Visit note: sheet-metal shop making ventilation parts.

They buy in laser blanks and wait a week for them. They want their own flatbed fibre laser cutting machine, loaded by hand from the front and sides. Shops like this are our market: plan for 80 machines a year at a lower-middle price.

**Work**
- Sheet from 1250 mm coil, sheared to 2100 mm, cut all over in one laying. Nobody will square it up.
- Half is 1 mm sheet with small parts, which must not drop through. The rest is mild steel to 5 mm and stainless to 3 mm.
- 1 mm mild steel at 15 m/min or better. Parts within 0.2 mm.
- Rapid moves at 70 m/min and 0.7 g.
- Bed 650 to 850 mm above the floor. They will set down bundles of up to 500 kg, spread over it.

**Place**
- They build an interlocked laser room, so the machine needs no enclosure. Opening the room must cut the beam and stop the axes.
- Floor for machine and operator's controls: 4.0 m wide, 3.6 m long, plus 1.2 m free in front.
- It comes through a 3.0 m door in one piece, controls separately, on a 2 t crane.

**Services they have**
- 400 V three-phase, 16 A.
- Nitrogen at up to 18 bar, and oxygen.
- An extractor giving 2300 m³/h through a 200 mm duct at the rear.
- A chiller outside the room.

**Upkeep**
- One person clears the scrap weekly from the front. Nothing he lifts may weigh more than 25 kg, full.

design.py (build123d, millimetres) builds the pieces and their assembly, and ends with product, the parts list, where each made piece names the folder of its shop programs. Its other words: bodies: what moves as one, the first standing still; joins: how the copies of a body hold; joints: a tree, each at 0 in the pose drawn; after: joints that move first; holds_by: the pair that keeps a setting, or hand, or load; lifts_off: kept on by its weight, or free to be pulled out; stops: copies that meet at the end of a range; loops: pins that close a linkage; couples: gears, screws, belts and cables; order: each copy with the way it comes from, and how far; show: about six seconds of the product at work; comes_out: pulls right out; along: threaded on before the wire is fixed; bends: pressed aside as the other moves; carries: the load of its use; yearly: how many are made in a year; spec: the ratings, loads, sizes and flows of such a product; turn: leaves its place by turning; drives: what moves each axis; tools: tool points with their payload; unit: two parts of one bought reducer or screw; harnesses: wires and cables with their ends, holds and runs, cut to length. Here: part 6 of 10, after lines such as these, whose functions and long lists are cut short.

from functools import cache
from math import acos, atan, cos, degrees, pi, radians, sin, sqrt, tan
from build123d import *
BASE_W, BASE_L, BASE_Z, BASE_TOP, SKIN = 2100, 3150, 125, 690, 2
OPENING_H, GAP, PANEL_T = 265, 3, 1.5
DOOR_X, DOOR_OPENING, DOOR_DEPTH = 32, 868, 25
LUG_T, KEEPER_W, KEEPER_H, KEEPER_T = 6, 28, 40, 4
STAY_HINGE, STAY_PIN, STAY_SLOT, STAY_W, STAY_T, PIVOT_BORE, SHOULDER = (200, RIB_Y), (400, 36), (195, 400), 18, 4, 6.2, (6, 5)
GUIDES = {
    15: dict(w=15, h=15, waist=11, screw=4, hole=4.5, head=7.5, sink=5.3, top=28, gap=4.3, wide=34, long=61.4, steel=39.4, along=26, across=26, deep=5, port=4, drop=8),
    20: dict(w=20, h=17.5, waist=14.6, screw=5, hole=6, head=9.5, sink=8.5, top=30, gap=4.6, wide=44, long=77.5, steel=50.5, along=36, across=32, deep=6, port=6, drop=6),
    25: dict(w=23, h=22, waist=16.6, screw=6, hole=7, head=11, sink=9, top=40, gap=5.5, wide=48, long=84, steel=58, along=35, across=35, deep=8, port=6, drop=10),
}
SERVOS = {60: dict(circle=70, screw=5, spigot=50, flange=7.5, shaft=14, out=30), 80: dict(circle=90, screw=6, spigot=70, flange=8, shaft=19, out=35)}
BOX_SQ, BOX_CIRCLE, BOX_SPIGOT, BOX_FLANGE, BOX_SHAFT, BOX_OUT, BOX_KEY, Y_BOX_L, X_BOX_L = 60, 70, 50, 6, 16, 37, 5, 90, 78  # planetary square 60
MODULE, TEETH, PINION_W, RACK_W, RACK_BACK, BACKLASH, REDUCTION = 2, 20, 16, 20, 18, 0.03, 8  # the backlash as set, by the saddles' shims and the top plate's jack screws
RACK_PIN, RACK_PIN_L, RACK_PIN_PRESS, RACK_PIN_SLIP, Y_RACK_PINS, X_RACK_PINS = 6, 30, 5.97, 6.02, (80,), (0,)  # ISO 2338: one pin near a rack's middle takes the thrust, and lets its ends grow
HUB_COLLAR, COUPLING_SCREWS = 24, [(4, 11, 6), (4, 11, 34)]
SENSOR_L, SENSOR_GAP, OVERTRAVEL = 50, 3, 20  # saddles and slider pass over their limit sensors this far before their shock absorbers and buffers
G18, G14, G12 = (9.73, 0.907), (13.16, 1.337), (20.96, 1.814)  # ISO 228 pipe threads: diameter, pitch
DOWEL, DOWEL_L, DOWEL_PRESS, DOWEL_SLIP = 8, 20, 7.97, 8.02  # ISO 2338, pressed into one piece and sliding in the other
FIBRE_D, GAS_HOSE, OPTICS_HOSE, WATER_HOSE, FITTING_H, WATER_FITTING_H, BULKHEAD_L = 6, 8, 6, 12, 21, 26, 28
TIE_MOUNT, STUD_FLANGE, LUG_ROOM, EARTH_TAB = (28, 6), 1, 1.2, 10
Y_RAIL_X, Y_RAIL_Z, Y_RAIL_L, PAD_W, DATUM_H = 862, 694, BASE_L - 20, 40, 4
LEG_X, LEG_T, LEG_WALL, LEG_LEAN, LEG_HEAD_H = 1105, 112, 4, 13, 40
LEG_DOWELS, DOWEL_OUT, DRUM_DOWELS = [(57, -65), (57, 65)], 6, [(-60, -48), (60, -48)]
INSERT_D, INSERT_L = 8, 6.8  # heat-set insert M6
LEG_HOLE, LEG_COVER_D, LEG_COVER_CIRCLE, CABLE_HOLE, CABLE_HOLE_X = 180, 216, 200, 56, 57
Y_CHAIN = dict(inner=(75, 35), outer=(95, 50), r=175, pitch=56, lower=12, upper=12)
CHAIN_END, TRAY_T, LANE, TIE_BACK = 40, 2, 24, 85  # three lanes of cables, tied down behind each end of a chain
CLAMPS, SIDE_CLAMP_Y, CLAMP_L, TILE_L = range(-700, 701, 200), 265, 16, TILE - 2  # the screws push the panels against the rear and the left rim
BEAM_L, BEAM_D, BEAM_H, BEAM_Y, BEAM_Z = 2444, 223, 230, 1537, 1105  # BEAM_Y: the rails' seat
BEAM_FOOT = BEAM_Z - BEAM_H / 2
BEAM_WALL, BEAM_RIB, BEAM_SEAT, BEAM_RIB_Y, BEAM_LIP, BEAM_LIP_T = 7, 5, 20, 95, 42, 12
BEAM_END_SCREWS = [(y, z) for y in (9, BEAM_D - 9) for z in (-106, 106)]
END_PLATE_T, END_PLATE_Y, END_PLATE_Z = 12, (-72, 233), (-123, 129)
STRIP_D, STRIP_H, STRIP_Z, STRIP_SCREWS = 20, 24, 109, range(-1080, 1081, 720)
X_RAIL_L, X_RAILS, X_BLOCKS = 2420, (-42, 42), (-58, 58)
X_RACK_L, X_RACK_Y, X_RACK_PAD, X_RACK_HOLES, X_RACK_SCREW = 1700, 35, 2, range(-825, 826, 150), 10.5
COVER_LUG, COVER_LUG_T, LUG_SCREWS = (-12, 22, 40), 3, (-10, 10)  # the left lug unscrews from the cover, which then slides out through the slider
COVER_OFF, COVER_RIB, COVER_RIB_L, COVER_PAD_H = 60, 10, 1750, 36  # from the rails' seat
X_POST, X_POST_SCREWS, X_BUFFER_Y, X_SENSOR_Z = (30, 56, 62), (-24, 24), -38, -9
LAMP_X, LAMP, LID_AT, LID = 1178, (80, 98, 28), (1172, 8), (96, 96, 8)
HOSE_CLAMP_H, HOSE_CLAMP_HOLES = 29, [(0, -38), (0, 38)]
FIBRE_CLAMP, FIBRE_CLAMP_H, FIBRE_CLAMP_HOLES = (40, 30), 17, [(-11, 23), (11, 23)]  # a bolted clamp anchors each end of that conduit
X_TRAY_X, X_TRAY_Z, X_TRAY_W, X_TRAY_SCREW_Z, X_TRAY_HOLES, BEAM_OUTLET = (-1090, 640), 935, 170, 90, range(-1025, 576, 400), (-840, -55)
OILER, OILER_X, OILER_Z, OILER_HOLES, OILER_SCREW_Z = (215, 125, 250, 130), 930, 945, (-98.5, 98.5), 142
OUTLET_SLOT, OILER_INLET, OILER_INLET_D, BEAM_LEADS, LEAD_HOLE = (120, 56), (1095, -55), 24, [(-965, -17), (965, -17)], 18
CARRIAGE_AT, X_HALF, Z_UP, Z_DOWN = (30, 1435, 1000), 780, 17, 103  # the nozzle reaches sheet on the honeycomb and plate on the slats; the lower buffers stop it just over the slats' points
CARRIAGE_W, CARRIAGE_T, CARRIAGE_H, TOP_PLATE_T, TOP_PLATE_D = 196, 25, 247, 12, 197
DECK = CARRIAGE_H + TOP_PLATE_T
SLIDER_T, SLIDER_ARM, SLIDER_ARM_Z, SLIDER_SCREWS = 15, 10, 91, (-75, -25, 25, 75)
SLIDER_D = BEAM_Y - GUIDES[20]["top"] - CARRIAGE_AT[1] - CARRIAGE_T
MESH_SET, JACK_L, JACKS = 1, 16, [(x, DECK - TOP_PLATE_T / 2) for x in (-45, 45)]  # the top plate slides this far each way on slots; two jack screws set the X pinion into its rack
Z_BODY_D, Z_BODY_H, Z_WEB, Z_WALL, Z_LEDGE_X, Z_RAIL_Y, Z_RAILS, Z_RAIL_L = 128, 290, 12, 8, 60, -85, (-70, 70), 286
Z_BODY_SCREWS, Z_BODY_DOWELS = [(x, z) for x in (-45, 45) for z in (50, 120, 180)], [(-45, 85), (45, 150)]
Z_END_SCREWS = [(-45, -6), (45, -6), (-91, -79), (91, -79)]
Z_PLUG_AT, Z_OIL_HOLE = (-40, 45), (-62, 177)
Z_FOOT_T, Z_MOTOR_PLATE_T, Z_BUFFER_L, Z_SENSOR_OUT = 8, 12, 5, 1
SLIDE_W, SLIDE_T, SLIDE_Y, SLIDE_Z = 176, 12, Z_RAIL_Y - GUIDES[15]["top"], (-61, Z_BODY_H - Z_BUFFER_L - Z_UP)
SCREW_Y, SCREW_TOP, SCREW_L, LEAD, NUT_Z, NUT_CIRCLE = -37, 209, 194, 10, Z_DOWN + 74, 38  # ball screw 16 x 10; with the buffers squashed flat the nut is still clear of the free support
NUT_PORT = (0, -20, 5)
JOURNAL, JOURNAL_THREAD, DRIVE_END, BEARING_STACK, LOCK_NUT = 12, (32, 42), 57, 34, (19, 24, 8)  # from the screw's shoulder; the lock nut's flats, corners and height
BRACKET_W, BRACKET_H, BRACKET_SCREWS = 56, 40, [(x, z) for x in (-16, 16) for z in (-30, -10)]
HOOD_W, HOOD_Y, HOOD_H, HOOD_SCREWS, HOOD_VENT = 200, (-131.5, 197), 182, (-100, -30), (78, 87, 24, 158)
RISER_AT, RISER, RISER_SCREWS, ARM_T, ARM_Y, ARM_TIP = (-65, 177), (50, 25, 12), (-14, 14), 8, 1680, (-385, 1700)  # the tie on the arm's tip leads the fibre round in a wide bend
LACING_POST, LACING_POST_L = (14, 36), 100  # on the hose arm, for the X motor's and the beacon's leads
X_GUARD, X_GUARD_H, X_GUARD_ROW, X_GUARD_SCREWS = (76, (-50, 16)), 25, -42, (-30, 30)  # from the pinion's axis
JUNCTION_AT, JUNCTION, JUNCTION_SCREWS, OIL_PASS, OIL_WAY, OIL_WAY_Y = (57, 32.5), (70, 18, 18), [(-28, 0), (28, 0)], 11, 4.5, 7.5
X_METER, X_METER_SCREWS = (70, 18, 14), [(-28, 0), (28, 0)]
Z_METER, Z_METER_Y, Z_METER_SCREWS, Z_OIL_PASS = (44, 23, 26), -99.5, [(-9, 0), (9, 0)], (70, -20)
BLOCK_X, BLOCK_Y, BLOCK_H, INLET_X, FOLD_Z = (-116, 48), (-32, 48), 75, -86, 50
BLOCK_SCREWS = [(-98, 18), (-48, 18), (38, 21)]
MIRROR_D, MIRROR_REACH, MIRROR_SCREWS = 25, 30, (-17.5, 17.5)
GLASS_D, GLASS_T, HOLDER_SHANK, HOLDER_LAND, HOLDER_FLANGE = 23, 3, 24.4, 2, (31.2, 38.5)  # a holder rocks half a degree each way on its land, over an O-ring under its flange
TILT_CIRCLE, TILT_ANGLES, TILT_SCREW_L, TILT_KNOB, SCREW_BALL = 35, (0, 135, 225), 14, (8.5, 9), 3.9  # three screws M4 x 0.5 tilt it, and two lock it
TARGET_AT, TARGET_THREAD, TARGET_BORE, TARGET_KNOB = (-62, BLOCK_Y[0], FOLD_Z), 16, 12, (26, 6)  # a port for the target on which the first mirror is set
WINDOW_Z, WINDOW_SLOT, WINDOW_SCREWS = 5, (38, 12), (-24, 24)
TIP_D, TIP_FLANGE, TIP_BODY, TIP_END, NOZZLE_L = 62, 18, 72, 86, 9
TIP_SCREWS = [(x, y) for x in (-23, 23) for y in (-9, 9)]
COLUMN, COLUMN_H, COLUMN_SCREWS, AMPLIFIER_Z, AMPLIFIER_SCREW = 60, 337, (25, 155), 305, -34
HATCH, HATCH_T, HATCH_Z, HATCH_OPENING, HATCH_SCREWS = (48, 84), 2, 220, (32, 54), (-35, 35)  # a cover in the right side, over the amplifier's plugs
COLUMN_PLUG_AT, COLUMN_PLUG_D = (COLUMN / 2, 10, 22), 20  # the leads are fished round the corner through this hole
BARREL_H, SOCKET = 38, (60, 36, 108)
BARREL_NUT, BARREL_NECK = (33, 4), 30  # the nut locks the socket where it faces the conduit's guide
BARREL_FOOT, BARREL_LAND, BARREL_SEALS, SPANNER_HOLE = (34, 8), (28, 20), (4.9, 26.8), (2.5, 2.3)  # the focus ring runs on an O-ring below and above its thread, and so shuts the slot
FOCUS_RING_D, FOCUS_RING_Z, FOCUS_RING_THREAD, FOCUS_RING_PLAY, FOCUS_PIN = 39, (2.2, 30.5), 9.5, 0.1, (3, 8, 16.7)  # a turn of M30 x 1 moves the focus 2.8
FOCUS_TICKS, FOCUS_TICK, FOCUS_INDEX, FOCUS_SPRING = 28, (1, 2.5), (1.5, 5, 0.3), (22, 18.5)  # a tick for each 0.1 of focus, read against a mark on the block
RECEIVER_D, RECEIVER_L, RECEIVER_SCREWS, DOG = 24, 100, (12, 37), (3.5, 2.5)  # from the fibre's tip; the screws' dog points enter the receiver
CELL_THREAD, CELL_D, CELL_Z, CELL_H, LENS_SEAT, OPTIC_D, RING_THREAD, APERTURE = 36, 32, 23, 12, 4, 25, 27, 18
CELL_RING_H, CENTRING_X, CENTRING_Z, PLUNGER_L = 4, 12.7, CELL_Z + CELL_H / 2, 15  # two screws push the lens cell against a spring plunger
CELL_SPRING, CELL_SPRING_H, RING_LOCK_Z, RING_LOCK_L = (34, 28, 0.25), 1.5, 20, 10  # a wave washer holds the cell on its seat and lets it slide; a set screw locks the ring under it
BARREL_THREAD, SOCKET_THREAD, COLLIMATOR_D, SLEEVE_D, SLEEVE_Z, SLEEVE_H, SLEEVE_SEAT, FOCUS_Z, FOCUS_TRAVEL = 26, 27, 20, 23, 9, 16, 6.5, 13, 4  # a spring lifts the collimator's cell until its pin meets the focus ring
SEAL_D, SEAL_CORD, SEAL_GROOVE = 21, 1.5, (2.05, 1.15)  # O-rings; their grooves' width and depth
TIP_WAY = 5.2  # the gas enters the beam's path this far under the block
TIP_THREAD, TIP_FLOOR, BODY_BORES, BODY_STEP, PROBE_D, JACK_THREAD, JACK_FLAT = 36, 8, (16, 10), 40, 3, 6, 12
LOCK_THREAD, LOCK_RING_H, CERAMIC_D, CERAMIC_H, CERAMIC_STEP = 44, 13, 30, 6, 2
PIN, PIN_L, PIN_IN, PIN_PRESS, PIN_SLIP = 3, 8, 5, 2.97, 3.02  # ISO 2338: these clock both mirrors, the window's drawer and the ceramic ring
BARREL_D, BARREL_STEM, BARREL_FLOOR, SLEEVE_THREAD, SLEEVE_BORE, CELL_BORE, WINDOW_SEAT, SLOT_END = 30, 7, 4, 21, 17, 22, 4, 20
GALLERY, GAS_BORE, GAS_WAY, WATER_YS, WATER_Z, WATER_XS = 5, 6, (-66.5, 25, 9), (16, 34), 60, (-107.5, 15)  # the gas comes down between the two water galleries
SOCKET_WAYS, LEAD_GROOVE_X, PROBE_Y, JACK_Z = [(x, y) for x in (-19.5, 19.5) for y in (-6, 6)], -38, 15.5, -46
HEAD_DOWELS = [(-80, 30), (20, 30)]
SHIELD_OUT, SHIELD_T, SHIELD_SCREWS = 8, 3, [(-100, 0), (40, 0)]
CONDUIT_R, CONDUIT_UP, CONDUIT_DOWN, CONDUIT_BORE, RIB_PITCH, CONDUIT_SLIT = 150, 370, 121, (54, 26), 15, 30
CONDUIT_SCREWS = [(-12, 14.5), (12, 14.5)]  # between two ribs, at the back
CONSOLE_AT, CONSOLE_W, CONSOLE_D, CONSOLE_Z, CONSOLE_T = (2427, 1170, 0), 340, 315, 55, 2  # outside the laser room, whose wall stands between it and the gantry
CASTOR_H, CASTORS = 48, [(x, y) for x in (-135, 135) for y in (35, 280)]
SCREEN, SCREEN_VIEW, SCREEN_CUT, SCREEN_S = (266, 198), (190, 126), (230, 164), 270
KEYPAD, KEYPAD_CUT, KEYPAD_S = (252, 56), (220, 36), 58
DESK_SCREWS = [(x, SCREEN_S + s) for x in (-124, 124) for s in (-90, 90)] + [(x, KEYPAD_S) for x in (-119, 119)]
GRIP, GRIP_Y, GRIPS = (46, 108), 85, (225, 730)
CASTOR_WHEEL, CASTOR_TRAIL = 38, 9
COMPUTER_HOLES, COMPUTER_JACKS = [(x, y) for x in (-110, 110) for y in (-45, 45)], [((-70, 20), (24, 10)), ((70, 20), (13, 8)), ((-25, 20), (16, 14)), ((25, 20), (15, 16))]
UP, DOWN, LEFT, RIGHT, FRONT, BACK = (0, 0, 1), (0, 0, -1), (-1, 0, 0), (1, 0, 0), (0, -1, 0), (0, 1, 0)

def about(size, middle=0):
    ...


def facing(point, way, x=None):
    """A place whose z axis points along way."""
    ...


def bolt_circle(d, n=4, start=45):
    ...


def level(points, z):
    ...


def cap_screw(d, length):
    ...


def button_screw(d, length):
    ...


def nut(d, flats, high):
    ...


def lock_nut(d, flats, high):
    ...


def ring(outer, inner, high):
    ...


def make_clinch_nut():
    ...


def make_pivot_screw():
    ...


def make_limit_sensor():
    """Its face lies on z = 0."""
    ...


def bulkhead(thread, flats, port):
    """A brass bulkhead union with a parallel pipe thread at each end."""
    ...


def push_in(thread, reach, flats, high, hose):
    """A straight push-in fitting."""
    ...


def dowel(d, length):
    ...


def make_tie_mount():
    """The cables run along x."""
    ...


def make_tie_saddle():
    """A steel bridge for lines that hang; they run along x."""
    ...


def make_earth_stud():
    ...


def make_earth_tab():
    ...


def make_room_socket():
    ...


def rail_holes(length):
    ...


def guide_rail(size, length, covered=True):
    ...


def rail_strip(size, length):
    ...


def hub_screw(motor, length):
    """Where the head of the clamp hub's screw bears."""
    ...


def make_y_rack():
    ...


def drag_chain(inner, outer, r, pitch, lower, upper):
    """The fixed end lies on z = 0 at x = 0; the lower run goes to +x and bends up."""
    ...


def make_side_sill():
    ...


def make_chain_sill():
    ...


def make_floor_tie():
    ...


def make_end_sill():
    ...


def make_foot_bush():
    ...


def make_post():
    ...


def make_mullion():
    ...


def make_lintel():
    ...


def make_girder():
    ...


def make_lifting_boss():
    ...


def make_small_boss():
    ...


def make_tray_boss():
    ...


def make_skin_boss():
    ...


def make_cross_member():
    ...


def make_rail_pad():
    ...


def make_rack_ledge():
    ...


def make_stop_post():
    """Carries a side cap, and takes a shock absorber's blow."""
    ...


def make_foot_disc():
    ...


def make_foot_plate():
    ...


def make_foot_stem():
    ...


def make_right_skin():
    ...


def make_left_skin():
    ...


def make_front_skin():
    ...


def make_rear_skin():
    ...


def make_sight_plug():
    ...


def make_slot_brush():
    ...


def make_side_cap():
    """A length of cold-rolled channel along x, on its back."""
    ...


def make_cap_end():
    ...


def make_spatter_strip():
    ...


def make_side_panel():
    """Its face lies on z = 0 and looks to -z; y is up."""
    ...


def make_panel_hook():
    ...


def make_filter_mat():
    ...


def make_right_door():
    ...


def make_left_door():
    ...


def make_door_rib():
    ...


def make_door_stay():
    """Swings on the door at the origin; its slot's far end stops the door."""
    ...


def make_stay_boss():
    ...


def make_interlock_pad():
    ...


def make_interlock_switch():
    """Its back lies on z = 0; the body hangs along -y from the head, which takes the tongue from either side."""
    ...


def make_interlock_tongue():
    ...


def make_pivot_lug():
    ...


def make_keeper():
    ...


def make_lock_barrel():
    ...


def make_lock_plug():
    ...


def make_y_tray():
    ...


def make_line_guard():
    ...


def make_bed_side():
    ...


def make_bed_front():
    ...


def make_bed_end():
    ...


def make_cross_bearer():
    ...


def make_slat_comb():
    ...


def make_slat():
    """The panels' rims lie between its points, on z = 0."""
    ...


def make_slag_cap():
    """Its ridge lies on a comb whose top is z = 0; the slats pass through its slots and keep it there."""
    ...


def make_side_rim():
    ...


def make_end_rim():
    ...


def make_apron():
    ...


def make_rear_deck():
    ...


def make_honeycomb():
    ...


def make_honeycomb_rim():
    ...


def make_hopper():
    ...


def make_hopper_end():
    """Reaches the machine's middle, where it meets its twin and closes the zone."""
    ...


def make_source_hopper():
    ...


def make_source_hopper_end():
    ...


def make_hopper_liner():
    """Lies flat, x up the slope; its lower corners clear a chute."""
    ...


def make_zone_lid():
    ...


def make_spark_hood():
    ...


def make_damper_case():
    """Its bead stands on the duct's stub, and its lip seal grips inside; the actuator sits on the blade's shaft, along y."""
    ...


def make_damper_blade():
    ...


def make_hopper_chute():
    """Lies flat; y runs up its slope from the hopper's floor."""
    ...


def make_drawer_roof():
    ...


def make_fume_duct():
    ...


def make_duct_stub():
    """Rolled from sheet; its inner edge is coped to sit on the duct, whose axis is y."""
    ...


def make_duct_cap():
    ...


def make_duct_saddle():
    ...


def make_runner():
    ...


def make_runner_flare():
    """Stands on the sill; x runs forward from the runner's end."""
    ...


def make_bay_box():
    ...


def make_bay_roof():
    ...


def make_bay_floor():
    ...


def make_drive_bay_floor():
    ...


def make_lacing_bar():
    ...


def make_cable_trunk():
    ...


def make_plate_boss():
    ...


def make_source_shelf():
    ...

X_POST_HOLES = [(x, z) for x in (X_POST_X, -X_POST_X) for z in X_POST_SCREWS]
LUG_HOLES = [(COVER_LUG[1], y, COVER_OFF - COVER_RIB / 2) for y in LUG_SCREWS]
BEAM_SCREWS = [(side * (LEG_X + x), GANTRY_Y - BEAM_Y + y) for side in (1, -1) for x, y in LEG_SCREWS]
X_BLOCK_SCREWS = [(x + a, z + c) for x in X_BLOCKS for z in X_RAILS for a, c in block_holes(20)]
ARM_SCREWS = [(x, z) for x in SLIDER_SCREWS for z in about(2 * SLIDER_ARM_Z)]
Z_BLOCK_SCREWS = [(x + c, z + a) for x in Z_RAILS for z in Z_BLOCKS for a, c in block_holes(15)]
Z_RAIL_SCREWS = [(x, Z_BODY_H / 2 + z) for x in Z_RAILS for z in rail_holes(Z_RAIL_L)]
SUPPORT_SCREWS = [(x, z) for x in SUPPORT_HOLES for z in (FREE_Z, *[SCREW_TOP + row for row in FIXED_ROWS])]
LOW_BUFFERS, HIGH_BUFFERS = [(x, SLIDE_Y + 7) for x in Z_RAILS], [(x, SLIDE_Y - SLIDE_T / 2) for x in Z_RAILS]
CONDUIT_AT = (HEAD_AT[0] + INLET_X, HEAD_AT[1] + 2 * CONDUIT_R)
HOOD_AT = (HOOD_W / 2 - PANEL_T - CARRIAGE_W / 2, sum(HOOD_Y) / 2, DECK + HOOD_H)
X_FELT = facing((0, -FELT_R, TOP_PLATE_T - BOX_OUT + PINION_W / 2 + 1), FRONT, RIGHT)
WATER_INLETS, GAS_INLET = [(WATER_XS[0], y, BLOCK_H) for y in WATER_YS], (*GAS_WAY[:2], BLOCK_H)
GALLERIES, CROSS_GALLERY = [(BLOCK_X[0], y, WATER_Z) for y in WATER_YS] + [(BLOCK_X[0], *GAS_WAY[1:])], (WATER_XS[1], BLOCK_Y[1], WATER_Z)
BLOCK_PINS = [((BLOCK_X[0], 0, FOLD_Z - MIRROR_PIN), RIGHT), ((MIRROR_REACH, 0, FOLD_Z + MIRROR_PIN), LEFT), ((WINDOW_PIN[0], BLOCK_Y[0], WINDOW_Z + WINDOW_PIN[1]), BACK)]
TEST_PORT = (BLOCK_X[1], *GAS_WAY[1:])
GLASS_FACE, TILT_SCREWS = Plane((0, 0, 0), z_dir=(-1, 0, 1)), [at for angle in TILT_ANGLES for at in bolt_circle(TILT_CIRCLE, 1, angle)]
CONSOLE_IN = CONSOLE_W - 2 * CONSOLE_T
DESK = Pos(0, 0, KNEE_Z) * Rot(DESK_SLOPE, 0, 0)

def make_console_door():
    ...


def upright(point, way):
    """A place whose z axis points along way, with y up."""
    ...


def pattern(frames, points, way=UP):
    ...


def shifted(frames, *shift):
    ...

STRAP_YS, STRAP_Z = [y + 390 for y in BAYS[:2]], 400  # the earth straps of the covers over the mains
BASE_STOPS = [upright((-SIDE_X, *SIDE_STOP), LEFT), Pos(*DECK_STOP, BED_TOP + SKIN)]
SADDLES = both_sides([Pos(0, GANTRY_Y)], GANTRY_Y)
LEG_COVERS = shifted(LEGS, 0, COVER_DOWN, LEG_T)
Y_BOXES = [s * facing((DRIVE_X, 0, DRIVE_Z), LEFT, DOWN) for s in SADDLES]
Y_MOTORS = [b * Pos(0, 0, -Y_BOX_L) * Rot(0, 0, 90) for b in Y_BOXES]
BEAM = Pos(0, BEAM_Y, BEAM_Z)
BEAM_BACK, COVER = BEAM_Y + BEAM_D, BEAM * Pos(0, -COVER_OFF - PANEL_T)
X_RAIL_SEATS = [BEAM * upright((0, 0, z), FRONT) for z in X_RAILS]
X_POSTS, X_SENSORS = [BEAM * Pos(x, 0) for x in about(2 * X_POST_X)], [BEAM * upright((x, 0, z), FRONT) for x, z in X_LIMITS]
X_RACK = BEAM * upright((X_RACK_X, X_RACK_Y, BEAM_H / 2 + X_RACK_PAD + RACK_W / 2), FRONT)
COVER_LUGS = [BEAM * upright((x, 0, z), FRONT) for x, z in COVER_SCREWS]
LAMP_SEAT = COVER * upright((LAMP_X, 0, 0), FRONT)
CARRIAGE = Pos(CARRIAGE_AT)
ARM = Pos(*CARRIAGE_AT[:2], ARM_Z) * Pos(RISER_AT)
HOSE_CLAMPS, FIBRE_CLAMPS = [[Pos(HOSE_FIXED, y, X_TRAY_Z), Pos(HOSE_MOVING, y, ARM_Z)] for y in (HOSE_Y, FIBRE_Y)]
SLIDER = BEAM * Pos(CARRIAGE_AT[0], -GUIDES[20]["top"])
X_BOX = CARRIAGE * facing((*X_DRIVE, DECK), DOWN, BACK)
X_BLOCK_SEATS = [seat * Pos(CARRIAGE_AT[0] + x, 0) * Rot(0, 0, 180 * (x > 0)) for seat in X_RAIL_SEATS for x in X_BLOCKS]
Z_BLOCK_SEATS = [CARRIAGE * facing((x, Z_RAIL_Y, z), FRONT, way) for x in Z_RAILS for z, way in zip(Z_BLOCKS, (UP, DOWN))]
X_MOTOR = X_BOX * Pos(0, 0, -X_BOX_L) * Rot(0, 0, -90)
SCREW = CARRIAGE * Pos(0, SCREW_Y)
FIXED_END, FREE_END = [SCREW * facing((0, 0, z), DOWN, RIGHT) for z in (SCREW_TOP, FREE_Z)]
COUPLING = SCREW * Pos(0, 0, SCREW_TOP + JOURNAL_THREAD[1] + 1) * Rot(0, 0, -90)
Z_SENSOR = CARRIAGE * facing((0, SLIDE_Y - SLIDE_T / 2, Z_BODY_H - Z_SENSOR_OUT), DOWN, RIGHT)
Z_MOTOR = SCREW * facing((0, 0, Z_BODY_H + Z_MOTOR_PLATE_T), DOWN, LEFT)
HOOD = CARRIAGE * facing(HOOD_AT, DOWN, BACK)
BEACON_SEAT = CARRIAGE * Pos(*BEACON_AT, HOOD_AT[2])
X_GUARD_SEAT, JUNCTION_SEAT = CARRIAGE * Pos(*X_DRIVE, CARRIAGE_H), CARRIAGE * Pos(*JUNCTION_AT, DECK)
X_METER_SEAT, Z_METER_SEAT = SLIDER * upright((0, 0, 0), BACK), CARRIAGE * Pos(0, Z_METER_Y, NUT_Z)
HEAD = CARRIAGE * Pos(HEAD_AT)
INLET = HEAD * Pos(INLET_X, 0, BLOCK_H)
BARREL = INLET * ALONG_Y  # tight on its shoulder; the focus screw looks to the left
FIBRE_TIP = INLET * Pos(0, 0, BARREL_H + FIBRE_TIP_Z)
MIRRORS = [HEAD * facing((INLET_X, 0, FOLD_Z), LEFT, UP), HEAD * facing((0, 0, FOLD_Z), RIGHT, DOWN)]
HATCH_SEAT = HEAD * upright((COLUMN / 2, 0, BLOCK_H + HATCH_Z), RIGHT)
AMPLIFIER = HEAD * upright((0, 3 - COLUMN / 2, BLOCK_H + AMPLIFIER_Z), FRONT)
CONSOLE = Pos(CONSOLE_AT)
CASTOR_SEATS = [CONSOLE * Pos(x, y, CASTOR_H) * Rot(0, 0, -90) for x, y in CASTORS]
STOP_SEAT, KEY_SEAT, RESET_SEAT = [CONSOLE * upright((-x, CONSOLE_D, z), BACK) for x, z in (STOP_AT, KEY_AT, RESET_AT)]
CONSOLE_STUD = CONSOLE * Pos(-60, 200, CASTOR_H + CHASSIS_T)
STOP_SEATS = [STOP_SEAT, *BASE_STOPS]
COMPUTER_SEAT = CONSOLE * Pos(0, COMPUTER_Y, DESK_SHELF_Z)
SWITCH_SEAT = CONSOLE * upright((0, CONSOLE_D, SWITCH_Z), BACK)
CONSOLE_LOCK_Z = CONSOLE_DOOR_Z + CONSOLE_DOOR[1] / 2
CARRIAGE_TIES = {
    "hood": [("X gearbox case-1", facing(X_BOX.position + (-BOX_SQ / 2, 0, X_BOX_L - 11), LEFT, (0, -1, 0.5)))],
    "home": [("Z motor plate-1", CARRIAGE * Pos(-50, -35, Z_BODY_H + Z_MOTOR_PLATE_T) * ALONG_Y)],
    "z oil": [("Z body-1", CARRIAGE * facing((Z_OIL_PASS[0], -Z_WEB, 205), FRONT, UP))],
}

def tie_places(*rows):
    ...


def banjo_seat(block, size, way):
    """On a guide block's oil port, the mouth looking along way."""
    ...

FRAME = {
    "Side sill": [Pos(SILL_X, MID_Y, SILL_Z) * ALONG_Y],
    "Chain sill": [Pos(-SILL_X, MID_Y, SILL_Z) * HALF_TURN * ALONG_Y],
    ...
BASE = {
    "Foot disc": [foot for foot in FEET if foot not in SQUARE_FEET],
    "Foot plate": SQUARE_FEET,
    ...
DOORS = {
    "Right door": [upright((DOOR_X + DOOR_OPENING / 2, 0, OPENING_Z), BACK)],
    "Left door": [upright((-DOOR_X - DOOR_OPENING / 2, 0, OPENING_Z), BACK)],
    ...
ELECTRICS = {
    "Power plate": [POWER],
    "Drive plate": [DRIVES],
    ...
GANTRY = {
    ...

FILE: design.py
    "Cable bush": shifted(SADDLES, LEG_X + CABLE_HOLE_X, 0, BEAM_FOOT + BEAM_WALL),
    "Leg cover": LEG_COVERS[:1],
    "Loop guard": LEG_COVERS[1:],
    "Bezel screw": pattern(LEG_COVERS, level(bolt_circle(LEG_COVER_CIRCLE), SKIN)),
    "Y gearbox case": Y_BOXES,
    "Gearbox screw": pattern(Y_BOXES, level(bolt_circle(BOX_CIRCLE), -BOX_FLANGE), DOWN),
    "Y motor case": Y_MOTORS,
    "Y motor screw": pattern(Y_MOTORS, level(bolt_circle(SERVOS[80]["circle"]), -SERVOS[80]["flange"]), DOWN),
    "Beam": [BEAM],
    "Beam screw": pattern([BEAM], level(BEAM_SCREWS, BEAM_WALL - BEAM_H / 2)),
    "Hole plug": pattern([BEAM], level(BEAM_SCREWS, BEAM_H / 2)),
    "Outlet edging": [BEAM * upright((BEAM_OUTLET[0], BEAM_D - BEAM_WALL / 2, BEAM_OUTLET[1]), BACK)],
    "Oiler grommet": [BEAM * upright((OILER_INLET[0], BEAM_D - BEAM_WALL / 2, OILER_INLET[1]), BACK)],
    "End plate": [BEAM * Pos(s * (BEAM_L + END_PLATE_T) / 2, 0) for s in (1, -1)],
    "End plate screw": [BEAM * facing((s * (BEAM_L / 2 + END_PLATE_T), y, z), (s, 0, 0)) for s in (1, -1) for y, z in BEAM_END_SCREWS],
    "Edge strip": [BEAM * Pos(0, -BEAM_LIP, z) for z in about(2 * STRIP_Z)],
    "Strip screw": pattern([BEAM], [(x, 8 - BEAM_LIP - STRIP_D, z) for x in STRIP_SCREWS for z in about(2 * STRIP_Z)], FRONT),
    "X rail": X_RAIL_SEATS,
    "X rail screw": pattern(X_RAIL_SEATS, [(x, 0, GUIDES[20]["h"] - GUIDES[20]["sink"]) for x in rail_holes(X_RAIL_L)]),
    "X rail strip": X_RAIL_SEATS,
    "X rack": [X_RACK],
    "X rack screw": pattern([X_RACK], [(x, RACK_W / 2 - 6, -X_RACK_SCREW) for x in X_RACK_HOLES], BACK),
    "Rack pin": pattern([X_RACK], [(x, RACK_W / 2 - RACK_PIN_L, -X_RACK_SCREW) for x in X_RACK_PINS], BACK),
    "Beam post": X_POSTS,
    "Post screw": pattern([BEAM], [(x, 6 - X_POST[1], z) for x, z in X_POST_HOLES], FRONT),
    "X buffer": [post * facing((way[0] * X_POST[0] / 2, X_BUFFER_Y, 0), way) for post, way in zip(X_POSTS, (RIGHT, LEFT))],
    "X sensor": shifted(X_SENSORS, 0, 0, GUIDES[20]["top"] - SENSOR_GAP),
    "Sensor nut": X_SENSORS,
    "Beam cover": [COVER],
    "Cover rib": [COVER * Pos(0, PANEL_T + COVER_RIB / 2)],
    "Cover pad": X_POSTS,
    "Cover lug": COVER_LUGS,
    "Cover block": COVER_LUGS[:1],
    "Lug screw": pattern(shifted(COVER_LUGS[:1], -COVER_LUG_T, 0), LUG_HOLES, LEFT),
    "Slider screw": shifted(COVER_LUGS, 0, 0, COVER_LUG_T),
    "Emission lamp": [LAMP_SEAT],
    "Device nut": pattern([LAMP_SEAT], [(0, 0, -PANEL_T)], DOWN),
    "Grease lid": [BEAM * Pos(*LID_AT, BEAM_H / 2)],
    "Lid screw": [BEAM * Pos(LID_AT[0], X_RACK_Y + 8, BEAM_H / 2 + LID[2])],
    "X tray": [Pos(0, BEAM_BACK, X_TRAY_Z)],
    "Tray screw": [facing((x, BEAM_BACK + TRAY_T, X_TRAY_Z + X_TRAY_SCREW_Z), BACK) for x in X_TRAY_HOLES],
    "Hose clamp": HOSE_CLAMPS[:1],
    "Fibre clamp": FIBRE_CLAMPS[:1],
    "Hose clamp screw": pattern(HOSE_CLAMPS[:1], level(HOSE_CLAMP_HOLES, 7)) + pattern(FIBRE_CLAMPS[:1], level(FIBRE_CLAMP_HOLES, 7)),
    "Tray nut": pattern(HOSE_CLAMPS[:1], level(HOSE_CLAMP_HOLES, -TRAY_T), DOWN) + pattern(FIBRE_CLAMPS[:1], level(FIBRE_CLAMP_HOLES, -TRAY_T), DOWN),
    "Oiler": [Pos(OILER_X, BEAM_BACK, OILER_Z)],
    "Clamp screw": [facing((OILER_X + x, BEAM_BACK + 6, OILER_Z + OILER_SCREW_Z), BACK) for x in OILER_HOLES],
}
X_CARRIAGE = {
    "X block": X_BLOCK_SEATS,
    "X banjo": [SLIDER * facing((0, 0, SLIDER_ARM_Z), BACK, DOWN), *[banjo_seat(block, 20, way) for block, way in zip(X_BLOCK_SEATS, (UP, UP, DOWN, DOWN))]],
    "X metering block": [X_METER_SEAT],
    "Metering screw": pattern([X_METER_SEAT], level(X_METER_SCREWS, X_METER[2])) + pattern([JUNCTION_SEAT], level(JUNCTION_SCREWS, JUNCTION[2])),
    "Oil junction": [JUNCTION_SEAT],
    "X guard": [X_GUARD_SEAT],
    "Oil felt": [X_GUARD_SEAT * X_FELT],
    "Guard insert": pattern([X_GUARD_SEAT], [(x, X_GUARD_ROW, -INSERT_L) for x in (0, *X_GUARD_SCREWS)]),
    "X guard screw": pattern([X_GUARD_SEAT], [(x, X_GUARD_ROW, TOP_PLATE_T) for x in X_GUARD_SCREWS]),
    "Oil fitting": [X_GUARD_SEAT * Pos(0, X_GUARD_ROW), SLIDER * Pos(0, OIL_WAY_Y - SLIDER_D, SLIDER_ARM_Z + SLIDER_ARM / 2)],
    "Slider": [SLIDER],
    "Slider screw": pattern([SLIDER], [(x, 8 - SLIDER_T, z) for x, z in X_BLOCK_SCREWS], FRONT),
    "Carriage plate": [CARRIAGE],
    "Carriage screw": pattern([CARRIAGE], [(x, 6, BEAM_Z - CARRIAGE_AT[2] + z) for x, z in ARM_SCREWS], FRONT),
    "Top plate": [CARRIAGE * Pos(0, 0, DECK)],
    "Top plate screw": pattern([CARRIAGE], [(x, CARRIAGE_T / 2, DECK) for x in SLIDER_SCREWS]),
    "Tie mount": tie_places(*CARRIAGE_TIES),
    "X gearbox case": [X_BOX],
    "Gearbox screw": pattern([X_BOX], level(bolt_circle(BOX_CIRCLE), -BOX_FLANGE), DOWN),
    "X motor case": [X_MOTOR],
    "X motor screw": pattern([X_MOTOR], level(bolt_circle(SERVOS[60]["circle"]), -SERVOS[60]["flange"]), DOWN),
    "Riser": [ARM],
    "Hose arm": [ARM],
    "Lacing post": [ARM * Pos(LACING_POST)],
    "Arm screw": pattern([ARM], [(x, 0, RISER[2] + TOP_PLATE_T) for x in RISER_SCREWS]),
    "Hose clamp": HOSE_CLAMPS[1:],
    "Fibre clamp": FIBRE_CLAMPS[1:],
    "Hose clamp screw": pattern(HOSE_CLAMPS[1:], level(HOSE_CLAMP_HOLES, 7)) + pattern(FIBRE_CLAMPS[1:], level(FIBRE_CLAMP_HOLES, 7)),
    "Z body": [CARRIAGE],
    "Z body screw": pattern([CARRIAGE], [(x, -Z_WEB, z) for x, z in Z_BODY_SCREWS], FRONT),
    "Jack screw": pattern([CARRIAGE], [(x, MESH_SET - JACK_L, z) for x, z in JACKS], FRONT),
    "Dowel": pattern([CARRIAGE], [(x, DOWEL_L - DOWEL_OUT, z) for x, z in Z_BODY_DOWELS], FRONT),
    "Screw plug": pattern([CARRIAGE], [(CARRIAGE_W / 2, *Z_PLUG_AT)], RIGHT),
    "Oil hole screw": pattern([CARRIAGE], [(CARRIAGE_W / 2, *Z_OIL_HOLE)], RIGHT),
    "Z rail": [CARRIAGE * facing((x, Z_RAIL_Y, Z_BODY_H / 2), FRONT, UP) for x in Z_RAILS],
    "Z rail screw": pattern([CARRIAGE], [(x, Z_RAIL_Y - GUIDES[15]["h"] + GUIDES[15]["sink"], z) for x, z in Z_RAIL_SCREWS], FRONT),
    "Fixed support": [FIXED_END],
    "Free support": [FREE_END],
    "Support screw": pattern([SCREW], [(x, -10, z) for x, z in SUPPORT_SCREWS], FRONT),
    "Z foot plate": [CARRIAGE],
    "Z motor plate": [CARRIAGE * Pos(0, 0, Z_BODY_H)],
    "Z end screw": pattern([CARRIAGE], level(Z_END_SCREWS, Z_BODY_H + Z_MOTOR_PLATE_T)) + pattern([CARRIAGE], level(Z_END_SCREWS, -Z_FOOT_T), DOWN),
    "Z buffer": pattern([CARRIAGE], level(LOW_BUFFERS, 0)) + pattern([CARRIAGE], level(HIGH_BUFFERS, Z_BODY_H), DOWN),
    "Z sensor": [Z_SENSOR],
    "Sensor nut": [CARRIAGE * Pos(0, SLIDE_Y - SLIDE_T / 2, Z_BODY_H + Z_MOTOR_PLATE_T)],
    "Z motor case": [Z_MOTOR],
    "Z motor screw": pattern([Z_MOTOR], level(bolt_circle(SERVOS[60]["circle"]), -SERVOS[60]["flange"]), DOWN),
    "Hood": [HOOD],
    "Hood right": [HOOD * facing((0, (HOOD_W - PANEL_T) / 2, 0), FRONT, RIGHT)],
    "Hood left": [HOOD * facing((0, (PANEL_T - HOOD_W) / 2, 0), FRONT, RIGHT)],
    "Mounting screw": pattern([CARRIAGE], [(HOOD_AT[0] - HOOD_W / 2, y, Z_BODY_H + Z_MOTOR_PLATE_T / 2) for y in HOOD_SCREWS], LEFT),
    "Hood vent": [CARRIAGE * upright((HOOD_VENT[0], HOOD_Y[0], DECK + HOOD_VENT[1]), FRONT)],
    "Conduit guide": [CARRIAGE * Pos(*CONDUIT_AT, HOOD_AT[2])],
    "Beacon": [BEACON_SEAT],
    "Device nut": pattern([BEACON_SEAT], [(0, 0, -PANEL_T)], DOWN),
}
Z_SLIDE = {
    "Z block": Z_BLOCK_SEATS,
    "Z banjo": [banjo_seat(block, 15, way) for block, way in zip(Z_BLOCK_SEATS, (RIGHT, RIGHT, LEFT, LEFT))],
    "Z metering block": [Z_METER_SEAT],
    "Z metering screw": pattern([Z_METER_SEAT], level(Z_METER_SCREWS, Z_METER[2])),
    "Ball nut": [SCREW * Pos(0, 0, NUT_Z)],
    "Oil fitting": pattern([SCREW * Pos(0, 0, NUT_Z)], [NUT_PORT], FRONT),
    "Nut bracket": [SCREW * Pos(0, 0, NUT_Z)],
    "Nut screw": pattern([SCREW], level(bolt_circle(NUT_CIRCLE) + bolt_circle(NUT_CIRCLE, 2, 0), NUT_Z + 10)),
    "Z slide": [CARRIAGE * Pos(0, SLIDE_Y)],
    "Z block screw": pattern([CARRIAGE], [(x, SLIDE_Y - SLIDE_T + 4.4, z) for x, z in Z_BLOCK_SCREWS], FRONT),
    "Bracket screw": pattern([CARRIAGE], [(x, SLIDE_Y - SLIDE_T + 6.4, NUT_Z + z) for x, z in BRACKET_SCREWS], FRONT),
    "Mirror block": [HEAD],
    "Head screw": pattern([HEAD], [(x, BLOCK_Y[0] + 5, z) for x, z in BLOCK_SCREWS], FRONT),
    "Dowel": pattern([HEAD], [(x, BLOCK_Y[1] + SLIDE_T, z) for x, z in HEAD_DOWELS], FRONT),
    "Gallery plug": pattern([HEAD], GALLERIES, LEFT) + pattern([HEAD], [CROSS_GALLERY], BACK),
    "Head water fitting": pattern([HEAD], WATER_INLETS),
    "Head gas fitting": pattern([HEAD], [GAS_INLET]),
    "Test coupling": [HEAD * facing(TEST_PORT, RIGHT, BACK)],
    "Target plug": pattern([HEAD], [TARGET_AT], FRONT),
    "Mirror holder": MIRRORS,
    "Mirror": MIRRORS,
    "Mirror seal": shifted(MIRRORS, 0, 0, (MIRROR_REACH + HOLDER_FLANGE[0]) / 2),
    "Tilt screw": pattern(MIRRORS, level(TILT_SCREWS, MIRROR_REACH + SCREW_BALL / 2)),
    "Mirror screw": pattern(MIRRORS, [(0, y, HOLDER_FLANGE[1]) for y in MIRROR_SCREWS]),
    "Head pin": [HEAD * facing(at, way) * Pos(0, 0, PIN_IN) * Rot(180, 0, 0) for at, way in (*BLOCK_PINS, ((0, -PROBE_Y, CERAMIC_H - TIP_END), UP))],
    "Barrel": [BARREL],
    "Collimator cell": [BARREL * Pos(0, 0, SLEEVE_Z)],
    "Focus screw": pattern([BARREL], [(0, FOCUS_PIN[2], FOCUS_Z)], BACK),
    "Focus spring": [BARREL * Pos(0, 0, BARREL_FLOOR)],
    "Focus adjuster": [BARREL * Rot(0, 0, 180 / FOCUS_TICKS)],
    **{name: [BARREL * Pos(0, 0, z + SEAL_GROOVE[0] / 2)] for name, z in zip(("Lower focus seal", "Upper focus seal"), BARREL_SEALS)},
    "Collimator lens": pattern([INLET], [(0, 0, SLEEVE_Z + SLEEVE_SEAT + 3)], DOWN),  # its flat side looks at the fibre
    "Collimator ring": [INLET * Pos(0, 0, SLEEVE_Z + SLEEVE_SEAT + 3)],
    "Lens cell": [HEAD * Pos(0, 0, CELL_Z)],
    "Cell spring": [HEAD * Pos(0, 0, CELL_Z - CELL_SPRING_H)],
    "Cell ring": [HEAD * Pos(0, 0, CELL_Z - CELL_SPRING_H - CELL_RING_H)],
    "Cell lock screw": pattern([HEAD], [(0, CELL_THREAD / 2 + RING_LOCK_L, RING_LOCK_Z)], BACK),
    "Centring screw": pattern([HEAD], [(x, -(CELL_D / 2 + 1.95) * sin(acos(x / (CELL_D / 2 + 1.95))), CENTRING_Z) for x in about(2 * CENTRING_X)], FRONT),
    "Spring plunger": pattern([HEAD], [(0, CELL_D / 2 + 1.75, CENTRING_Z)], BACK),
    "Focus lens": [HEAD * Pos(0, 0, CELL_Z + LENS_SEAT)],
    "Focus ring": [HEAD * Pos(0, 0, z) for z in (CELL_Z + LENS_SEAT + 3, WINDOW_Z + 8)],
    "Window drawer": [HEAD * Pos(0, 0, WINDOW_Z)],
    "Window": [HEAD * Pos(0, 0, WINDOW_Z + WINDOW_SEAT)],
    "Thumb screw": pattern([HEAD], [(x, BLOCK_Y[0] - 4, WINDOW_Z + WINDOW_SLOT[1] / 2) for x in WINDOW_SCREWS], FRONT) + [AMPLIFIER * Pos(0, AMPLIFIER_SCREW, 3)],
    "Tip flange": [HEAD],
    "Tip screw": pattern([HEAD], level(TIP_SCREWS, 6 - TIP_FLANGE), DOWN),
    "Spatter shield": [HEAD],
    "Shield screw": pattern([HEAD], level(SHIELD_SCREWS, -SHIELD_T), DOWN) + pattern([HATCH_SEAT], [(0, y, HATCH_T) for y in HATCH_SCREWS]),
    "Tip plug": pattern([HEAD], [(0, TIP_D / 2 - 0.2, -TIP_WAY)], BACK),
    "Gas seal": [HEAD * Pos(0, 0, z) for z in (WINDOW_Z + WINDOW_SEAT - 0.6, WINDOW_Z - 0.55, -TIP_FLOOR - 0.6, CERAMIC_H + 0.6 - TIP_END)],
    "Port seal": [HEAD * Pos(0, GAS_WAY[1], -0.6)],
    "Sensor body": [HEAD],
    "Contact probe": [HEAD * Pos(0, PROBE_Y, CERAMIC_H - TIP_END)],
    "Sensor jack": [HEAD * facing((0, TIP_D / 2 - 1, JACK_Z), BACK, RIGHT)],
    "Ceramic ring": [HEAD * Pos(0, 0, -TIP_END)],
    "Ceramic insert": [HEAD * Pos(0, 0, -TIP_END)],
    "Lock ring": [HEAD * Pos(0, 0, -TIP_END)],
    "Nozzle": [HEAD * Pos(0, 0, -TIP_END)],
    "Fibre socket": [INLET * Pos(0, 0, BARREL_H)],
    "Barrel nut": [INLET * Pos(0, 0, BARREL_H - BARREL_NUT[1])],
    "Fibre receiver": [FIBRE_TIP],
    "Fibre plug": [FIBRE_TIP],
    "Receiver screw": pattern([FIBRE_TIP], [(0, SOCKET[1] / 2, z) for z in RECEIVER_SCREWS], BACK),
    "Conduit": [INLET * Pos(0, 0, BARREL_H + SOCKET[2])],
    "Conduit screw": pattern([INLET], [(x, CONDUIT_BORE[1] / 2 + 1.5, BARREL_H + SOCKET[2] + z) for x, z in CONDUIT_SCREWS], BACK),
    "Column": [HEAD * Pos(0, 0, BLOCK_H)],
    "Column spacer": [HEAD * Pos(0, 0, BLOCK_H)],
    "Column sleeve": pattern([HEAD], [(0, COLUMN / 2 - 3, BLOCK_H + z) for z in COLUMN_SCREWS], FRONT),
    "Column screw": pattern([HEAD], [(0, -COLUMN / 2, BLOCK_H + z) for z in COLUMN_SCREWS], FRONT),
    "Column cap": [HEAD * Pos(0, 0, BLOCK_H + COLUMN_H)],
    "Column cover": [HATCH_SEAT],
    "Column grommet": [HEAD * Pos(0, 0, BLOCK_H) * facing(COLUMN_PLUG_AT, RIGHT)],
    "Height amplifier": [AMPLIFIER],
    "Device nut": [AMPLIFIER * Pos(0, 0, 3)],
}

ROTORS = {
    "Pinion": shifted([*Y_BOXES, X_BOX], 0, 0, BOX_OUT - PINION_W),
    "Y gearbox shaft": Y_BOXES,
    "Y gearbox hub": Y_BOXES,
    "Y motor shaft": Y_MOTORS,
    "X gearbox shaft": [X_BOX],
    "X gearbox hub": [X_BOX],
    "X motor shaft": [X_MOTOR],
    "Z motor shaft": [Z_MOTOR],
    "Coupling": [COUPLING],
    "Hub screw": pattern(Y_BOXES, [hub_screw(80, Y_BOX_L)], RIGHT) + pattern([X_BOX], [hub_screw(60, X_BOX_L)], RIGHT) + pattern([COUPLING], COUPLING_SCREWS, RIGHT),
    "Ball screw": [SCREW * Pos(0, 0, SCREW_TOP)],
    "Fixed bearing": [FIXED_END],
    "Bearing nut": [SCREW * Pos(0, 0, SCREW_TOP + BEARING_STACK)],
    "Free bearing": [FREE_END],
}
DESK_UNIT = {
    "Console chassis": [CONSOLE * Pos(0, 0, CASTOR_H)],
    "Console shell": [CONSOLE],
    "Console right": [CONSOLE * upright((CONSOLE_IN / 2, 0, 0), RIGHT)],
    "Console left": [CONSOLE * upright((-CONSOLE_W / 2, 0, 0), RIGHT)],
    "Console back": [CONSOLE * upright((0, CONSOLE_D - CONSOLE_T, 0), BACK)],
    "Console keeper": [CONSOLE * Pos(-CONSOLE_IN / 2, CONSOLE_D - DOOR_DEPTH - KEEPER_T / 2, CONSOLE_LOCK_Z)],
    "Console shelf": [COMPUTER_SEAT],
    "Computer": [COMPUTER_SEAT],
    "Mounting screw": pattern([COMPUTER_SEAT], level(COMPUTER_HOLES, 2)),
    "Castor fork": CASTOR_SEATS,
    "Castor wheel": pattern(CASTOR_SEATS, [(CASTOR_TRAIL, 0, CASTOR_WHEEL / 2 - CASTOR_H)], BACK),
    "Grip": [CONSOLE * upright((CONSOLE_W / 2, GRIP_Y, z), RIGHT) for z in GRIPS],
    "Screen case": [CONSOLE * DESK * Pos(0, SCREEN_S)],
    "Screen glass": [CONSOLE * DESK * Pos(0, SCREEN_S)],
    "Keypad": [CONSOLE * DESK * Pos(0, KEYPAD_S)],
    "Bezel screw": pattern([CONSOLE * DESK], level(DESK_SCREWS, -CONSOLE_T), DOWN),
    "Stop body": [STOP_SEAT],
    "Stop head": [STOP_SEAT],
    "Sealed stop body": BASE_STOPS,
    "Sealed stop head": BASE_STOPS,
    "Key switch": [KEY_SEAT],
    "Key": [KEY_SEAT],
    "Reset body": [RESET_SEAT],
    "Reset cap": [RESET_SEAT],
    "Stop nut": pattern([*STOP_SEATS, KEY_SEAT, RESET_SEAT], [(0, 0, -CONSOLE_T)], DOWN),
    "Switch body": [SWITCH_SEAT],
    "Switch block": [SWITCH_SEAT],
    "Switch knob": [SWITCH_SEAT],
    "Earth stud": [CONSOLE_STUD],
    "Earth tab": pattern([CONSOLE], [(154, CONSOLE_D - CONSOLE_T, STRAP_Z), (80, CONSOLE_D - PANEL_T, STRAP_Z + 120)], FRONT),
    "Earth nut": [CONSOLE_STUD * Pos(0, 0, STUD_FLANGE + LUG_ROOM)],
}
MODULES = [FRAME, BASE, DOORS, ELECTRICS, GANTRY, X_CARRIAGE, Z_SLIDE, ROTORS, DESK_UNIT]
AT = {name: [at for other in MODULES for at in other.get(name, [])] for module in MODULES for name in module}


def placed(piece, places):
    return [at * piece for at in places]


if __name__ == "__main__":
    assembly = Compound(children=[
        *placed(make_side_sill(), AT["Side sill"]),  # Side sill
        *placed(make_chain_sill(), AT["Chain sill"]),  # Chain sill
        *placed(make_end_sill(), AT["End sill"]),  # End sill
        *placed(make_floor_tie(), AT["Floor tie"]),  # Floor tie
        *placed(make_foot_bush(), AT["Foot bush"]),  # Foot bush
        *placed(make_post(), AT["Post"]),  # Post
        *placed(make_mullion(), AT["Mullion"]),  # Mullion
        *placed(make_girder(), AT["Girder"]),  # Girder
        *placed(make_lintel(), AT["Lintel"]),  # Lintel
        *placed(make_stay_boss(), AT["Stay boss"]),  # Stay boss
        *placed(make_interlock_pad(), AT["Interlock pad"]),  # Interlock pad
        *placed(make_lifting_boss(), AT["Lifting boss"]),  # Lifting boss
        *placed(make_small_boss(), AT["Small boss"]),  # Small boss
        *placed(make_tray_boss(), AT["Tray boss"]),  # Tray boss
        *placed(make_skin_boss(), AT["Skin boss"]),  # Skin boss
        *placed(make_cross_member(), AT["Cross member"]),  # Cross member
        *placed(make_rail_pad(), AT["Rail pad"]),  # Rail pad
        *placed(make_rack_ledge(), AT["Rack ledge"]),  # Rack ledge
        *placed(make_stop_post(), AT["Stop post"]),  # Stop post
        *placed(make_runner(), AT["Runner"]),  # Runner
        *placed(make_keeper(), AT["Keeper"]),  # Keeper
        *placed(make_source_shelf(), AT["Source shelf"]),  # Source shelf
        *placed(make_duct_saddle(), AT["Duct saddle"]),  # Duct saddle
        *placed(make_fume_duct(), AT["Fume duct"]),  # Fume duct
        *placed(make_duct_cap(), AT["Duct cap"]),  # Duct cap
        *placed(make_hopper(), AT["Hopper"]),  # Hopper
        *placed(make_source_hopper(), AT["Source hopper"]),  # Source hopper
        *placed(make_hopper_end(), AT["Hopper end"]),  # Hopper end
        *placed(make_source_hopper_end(), AT["Source hopper end"]),  # Source hopper end
        *placed(make_hopper_chute(), AT["Hopper chute"]),  # Hopper chute
        *placed(make_drawer_roof(), AT["Drawer roof"]),  # Drawer roof
        *placed(make_runner_flare(), AT["Runner flare"]),  # Runner flare
        *placed(make_duct_stub(), AT["Duct stub"]),  # Duct stub
        *placed(make_bay_box(), AT["Bay box"]),  # Bay box
        *placed(make_bay_roof(), AT["Bay roof"]),  # Bay roof
        *placed(make_bay_floor(), AT["Bay floor"]),  # Bay floor
        *placed(make_drive_bay_floor(), AT["Drive bay floor"]),  # Drive bay floor
        *placed(make_lacing_bar(), AT["Lacing bar"]),  # Lacing bar
        *placed(make_cable_trunk(), AT["Cable trunk"]),  # Cable trunk
        *placed(make_plate_boss(), AT["Plate boss"]),  # Plate boss
        *placed(make_bed_side(), AT["Bed side"]),  # Bed side
        *placed(make_bed_front(), AT["Bed front"]),  # Bed front
        *placed(make_bed_end(), AT["Bed end"]),  # Bed end
        *placed(make_cross_bearer(), AT["Cross bearer"]),  # Cross bearer
        *placed(make_slat_comb(), AT["Slat comb"]),  # Slat comb
        *placed(make_slat(), AT["Slat"]),  # Slat
        *placed(make_slag_cap(), AT["Slag cap"]),  # Slag cap
        *placed(make_hopper_liner(), AT["Hopper liner"]),  # Hopper liner
        *placed(make_damper_case(), AT["Damper case"]),  # Damper case
        *placed(make_damper_blade(), AT["Damper blade"]),  # Damper blade
        *placed(make_zone_lid(), AT["Zone lid"]),  # Zone lid
        *placed(make_spark_hood(), AT["Spark hood"]),  # Spark hood
        *placed(make_side_rim(), AT["Side rim"]),  # Side rim
        *placed(make_end_rim(), AT["End rim"]),  # End rim
        *placed(make_right_skin(), AT["Right skin"]),  # Right skin
        *placed(make_left_skin(), AT["Left skin"]),  # Left skin
        *placed(make_front_skin(), AT["Front skin"]),  # Front skin
        *placed(make_rear_skin(), AT["Rear skin"]),  # Rear skin
        *placed(make_pivot_lug(), AT["Pivot lug"]),  # Pivot lug
        *placed(make_earth_stud(), AT["Earth stud"]),  # Earth stud
        *placed(make_earth_tab(), AT["Earth tab"]),  # Earth tab
        *placed(make_foot_disc(), AT["Foot disc"]),  # Foot disc
        *placed(make_foot_plate(), AT["Foot plate"]),  # Foot plate
        *placed(make_foot_stem(), AT["Foot stem"]),  # Foot stem
        *placed(nut(30, 46, 15), AT["Foot nut"]),  # Foot nut
        *placed(guide_rail(25, Y_RAIL_L), AT["Y rail"]),  # Y rail
        *placed(cap_screw(6, 25), AT["Y rail screw"]),  # Y rail screw
        *placed(rail_strip(25, Y_RAIL_L), AT["Y rail strip"]),  # Y rail strip
        *placed(make_y_rack(), AT["Y rack"]),  # Y rack
        *placed(cap_screw(6, 30), AT["Y rack screw"]),  # Y rack screw
        *placed(dowel(RACK_PIN, RACK_PIN_L), AT["Rack pin"]),  # Rack pin
        *placed(make_limit_sensor(), AT["Y sensor"]),  # Y sensor
        *placed(nut(12, 18, 6), AT["Sensor nut"]),  # Sensor nut
        *placed(make_slot_brush(), AT["Slot brush"]),  # Slot brush
        *placed(make_sight_plug(), AT["Sight plug"]),  # Sight plug
        *placed(make_side_cap(), AT["Side cap"]),  # Side cap
        *placed(make_cap_end(), AT["Cap end"]),  # Cap end
        *placed(make_spatter_strip(), AT["Spatter strip"]),  # Spatter strip
        *placed(button_screw(8, 16), AT["Cap screw"]),  # Cap screw
        *placed(button_screw(8, 16), AT["Skin screw"]),  # Skin screw
        *placed(make_side_panel(), AT["Side panel"]),  # Side panel
        *placed(make_filter_mat(), AT["Filter mat"]),  # Filter mat
        *placed(make_clinch_nut(), AT["Panel nut"]),  # Panel nut
        *placed(make_panel_hook(), AT["Panel hook"]),  # Panel hook
        *placed(cap_screw(5, 75), AT["Panel screw"]),  # Panel screw
        *placed(make_apron(), AT["Apron"]),  # Apron
        *placed(make_rear_deck(), AT["Rear deck"]),  # Rear deck
        *placed(button_screw(5, 10), AT["Deck screw"]),  # Deck screw
        *placed(make_honeycomb(), AT["Honeycomb"]),  # Honeycomb
        *placed(make_honeycomb_rim(), AT["Honeycomb rim"]),  # Honeycomb rim
        *placed(button_screw(6, CLAMP_L), AT["Clamp screw"]),  # Clamp screw
        *placed(make_y_tray(), AT["Y tray"]),  # Y tray
        *placed(button_screw(6, 12), AT["Tray screw"]),  # Tray screw
        *placed(drag_chain(**Y_CHAIN), AT["Y chain"]),  # Y chain
        *placed(cap_screw(6, 60), AT["Y chain screw"]),  # Y chain screw
        *placed(lock_nut(6, 10, 5.2), AT["Tray nut"]),  # Tray nut
        *placed(bulkhead(20, 27, G14[0]), AT["Gas port"]),  # Gas port
        *placed(bulkhead(20, 27, G14[0]), AT["Optics port"]),  # Optics port
        *placed(nut(20, 30, 10), AT["Gas port nut"]),  # Gas port nut
        *placed(bulkhead(30, 36, G12[0]), AT["Water port"]),  # Water port
        *placed(nut(30, 46, 15), AT["Water port nut"]),  # Water port nut
        *placed(push_in(G14[0], 7, 16, FITTING_H, GAS_HOSE), AT["Gas fitting"]),  # Gas fitting
        *placed(push_in(G14[0], 7, 16, FITTING_H, OPTICS_HOSE), AT["Optics fitting"]),  # Optics fitting
        *placed(push_in(G12[0], 10, 24, WATER_FITTING_H, WATER_HOSE), AT["Water fitting"]),  # Water fitting
        *placed(make_room_socket(), AT["Room socket"]),  # Room socket
        *placed(nut(16, 19, 3), AT["Socket nut"]),  # Socket nut
        *placed(make_tie_mount(), AT["Tie mount"]),  # Tie mount
        *placed(make_tie_saddle(), AT["Tie saddle"]),  # Tie saddle
        *placed(make_line_guard(), AT["Line guard"]),  # Line guard
        *placed(make_right_door(), AT["Right door"]),  # Right door
        *placed(make_left_door(), AT["Left door"]),  # Left door
        *placed(make_console_door(), AT["Console door"]),  # Console door
        *placed(ring(12, PIVOT_BORE, GAP - 0.1), AT["Pivot washer"]),  # Pivot washer
        *placed(make_pivot_screw(), AT["Pivot screw"]),  # Pivot screw
        *placed(make_door_rib(), AT["Door rib"]),  # Door rib
        *placed(make_door_stay(), AT["Door stay"]),  # Door stay
        *placed(make_pivot_screw(), AT["Stay screw"]),  # Stay screw
        *placed(make_interlock_switch(), AT["Interlock switch"]),  # Interlock switch
        *placed(cap_screw(4, 40), AT["Interlock screw"]),  # Interlock screw
        *placed(make_interlock_tongue(), AT["Interlock tongue"]),  # Interlock tongue
        *placed(button_screw(4, 8), AT["Tongue screw"]),  # Tongue screw
        *placed(make_lock_barrel(), AT["Lock barrel"]),  # Lock barrel
        *placed(nut(19, 22, 3), AT["Lock nut"]),  # Lock nut
        *placed(make_lock_plug(), AT["Lock plug"]),  # Lock plug
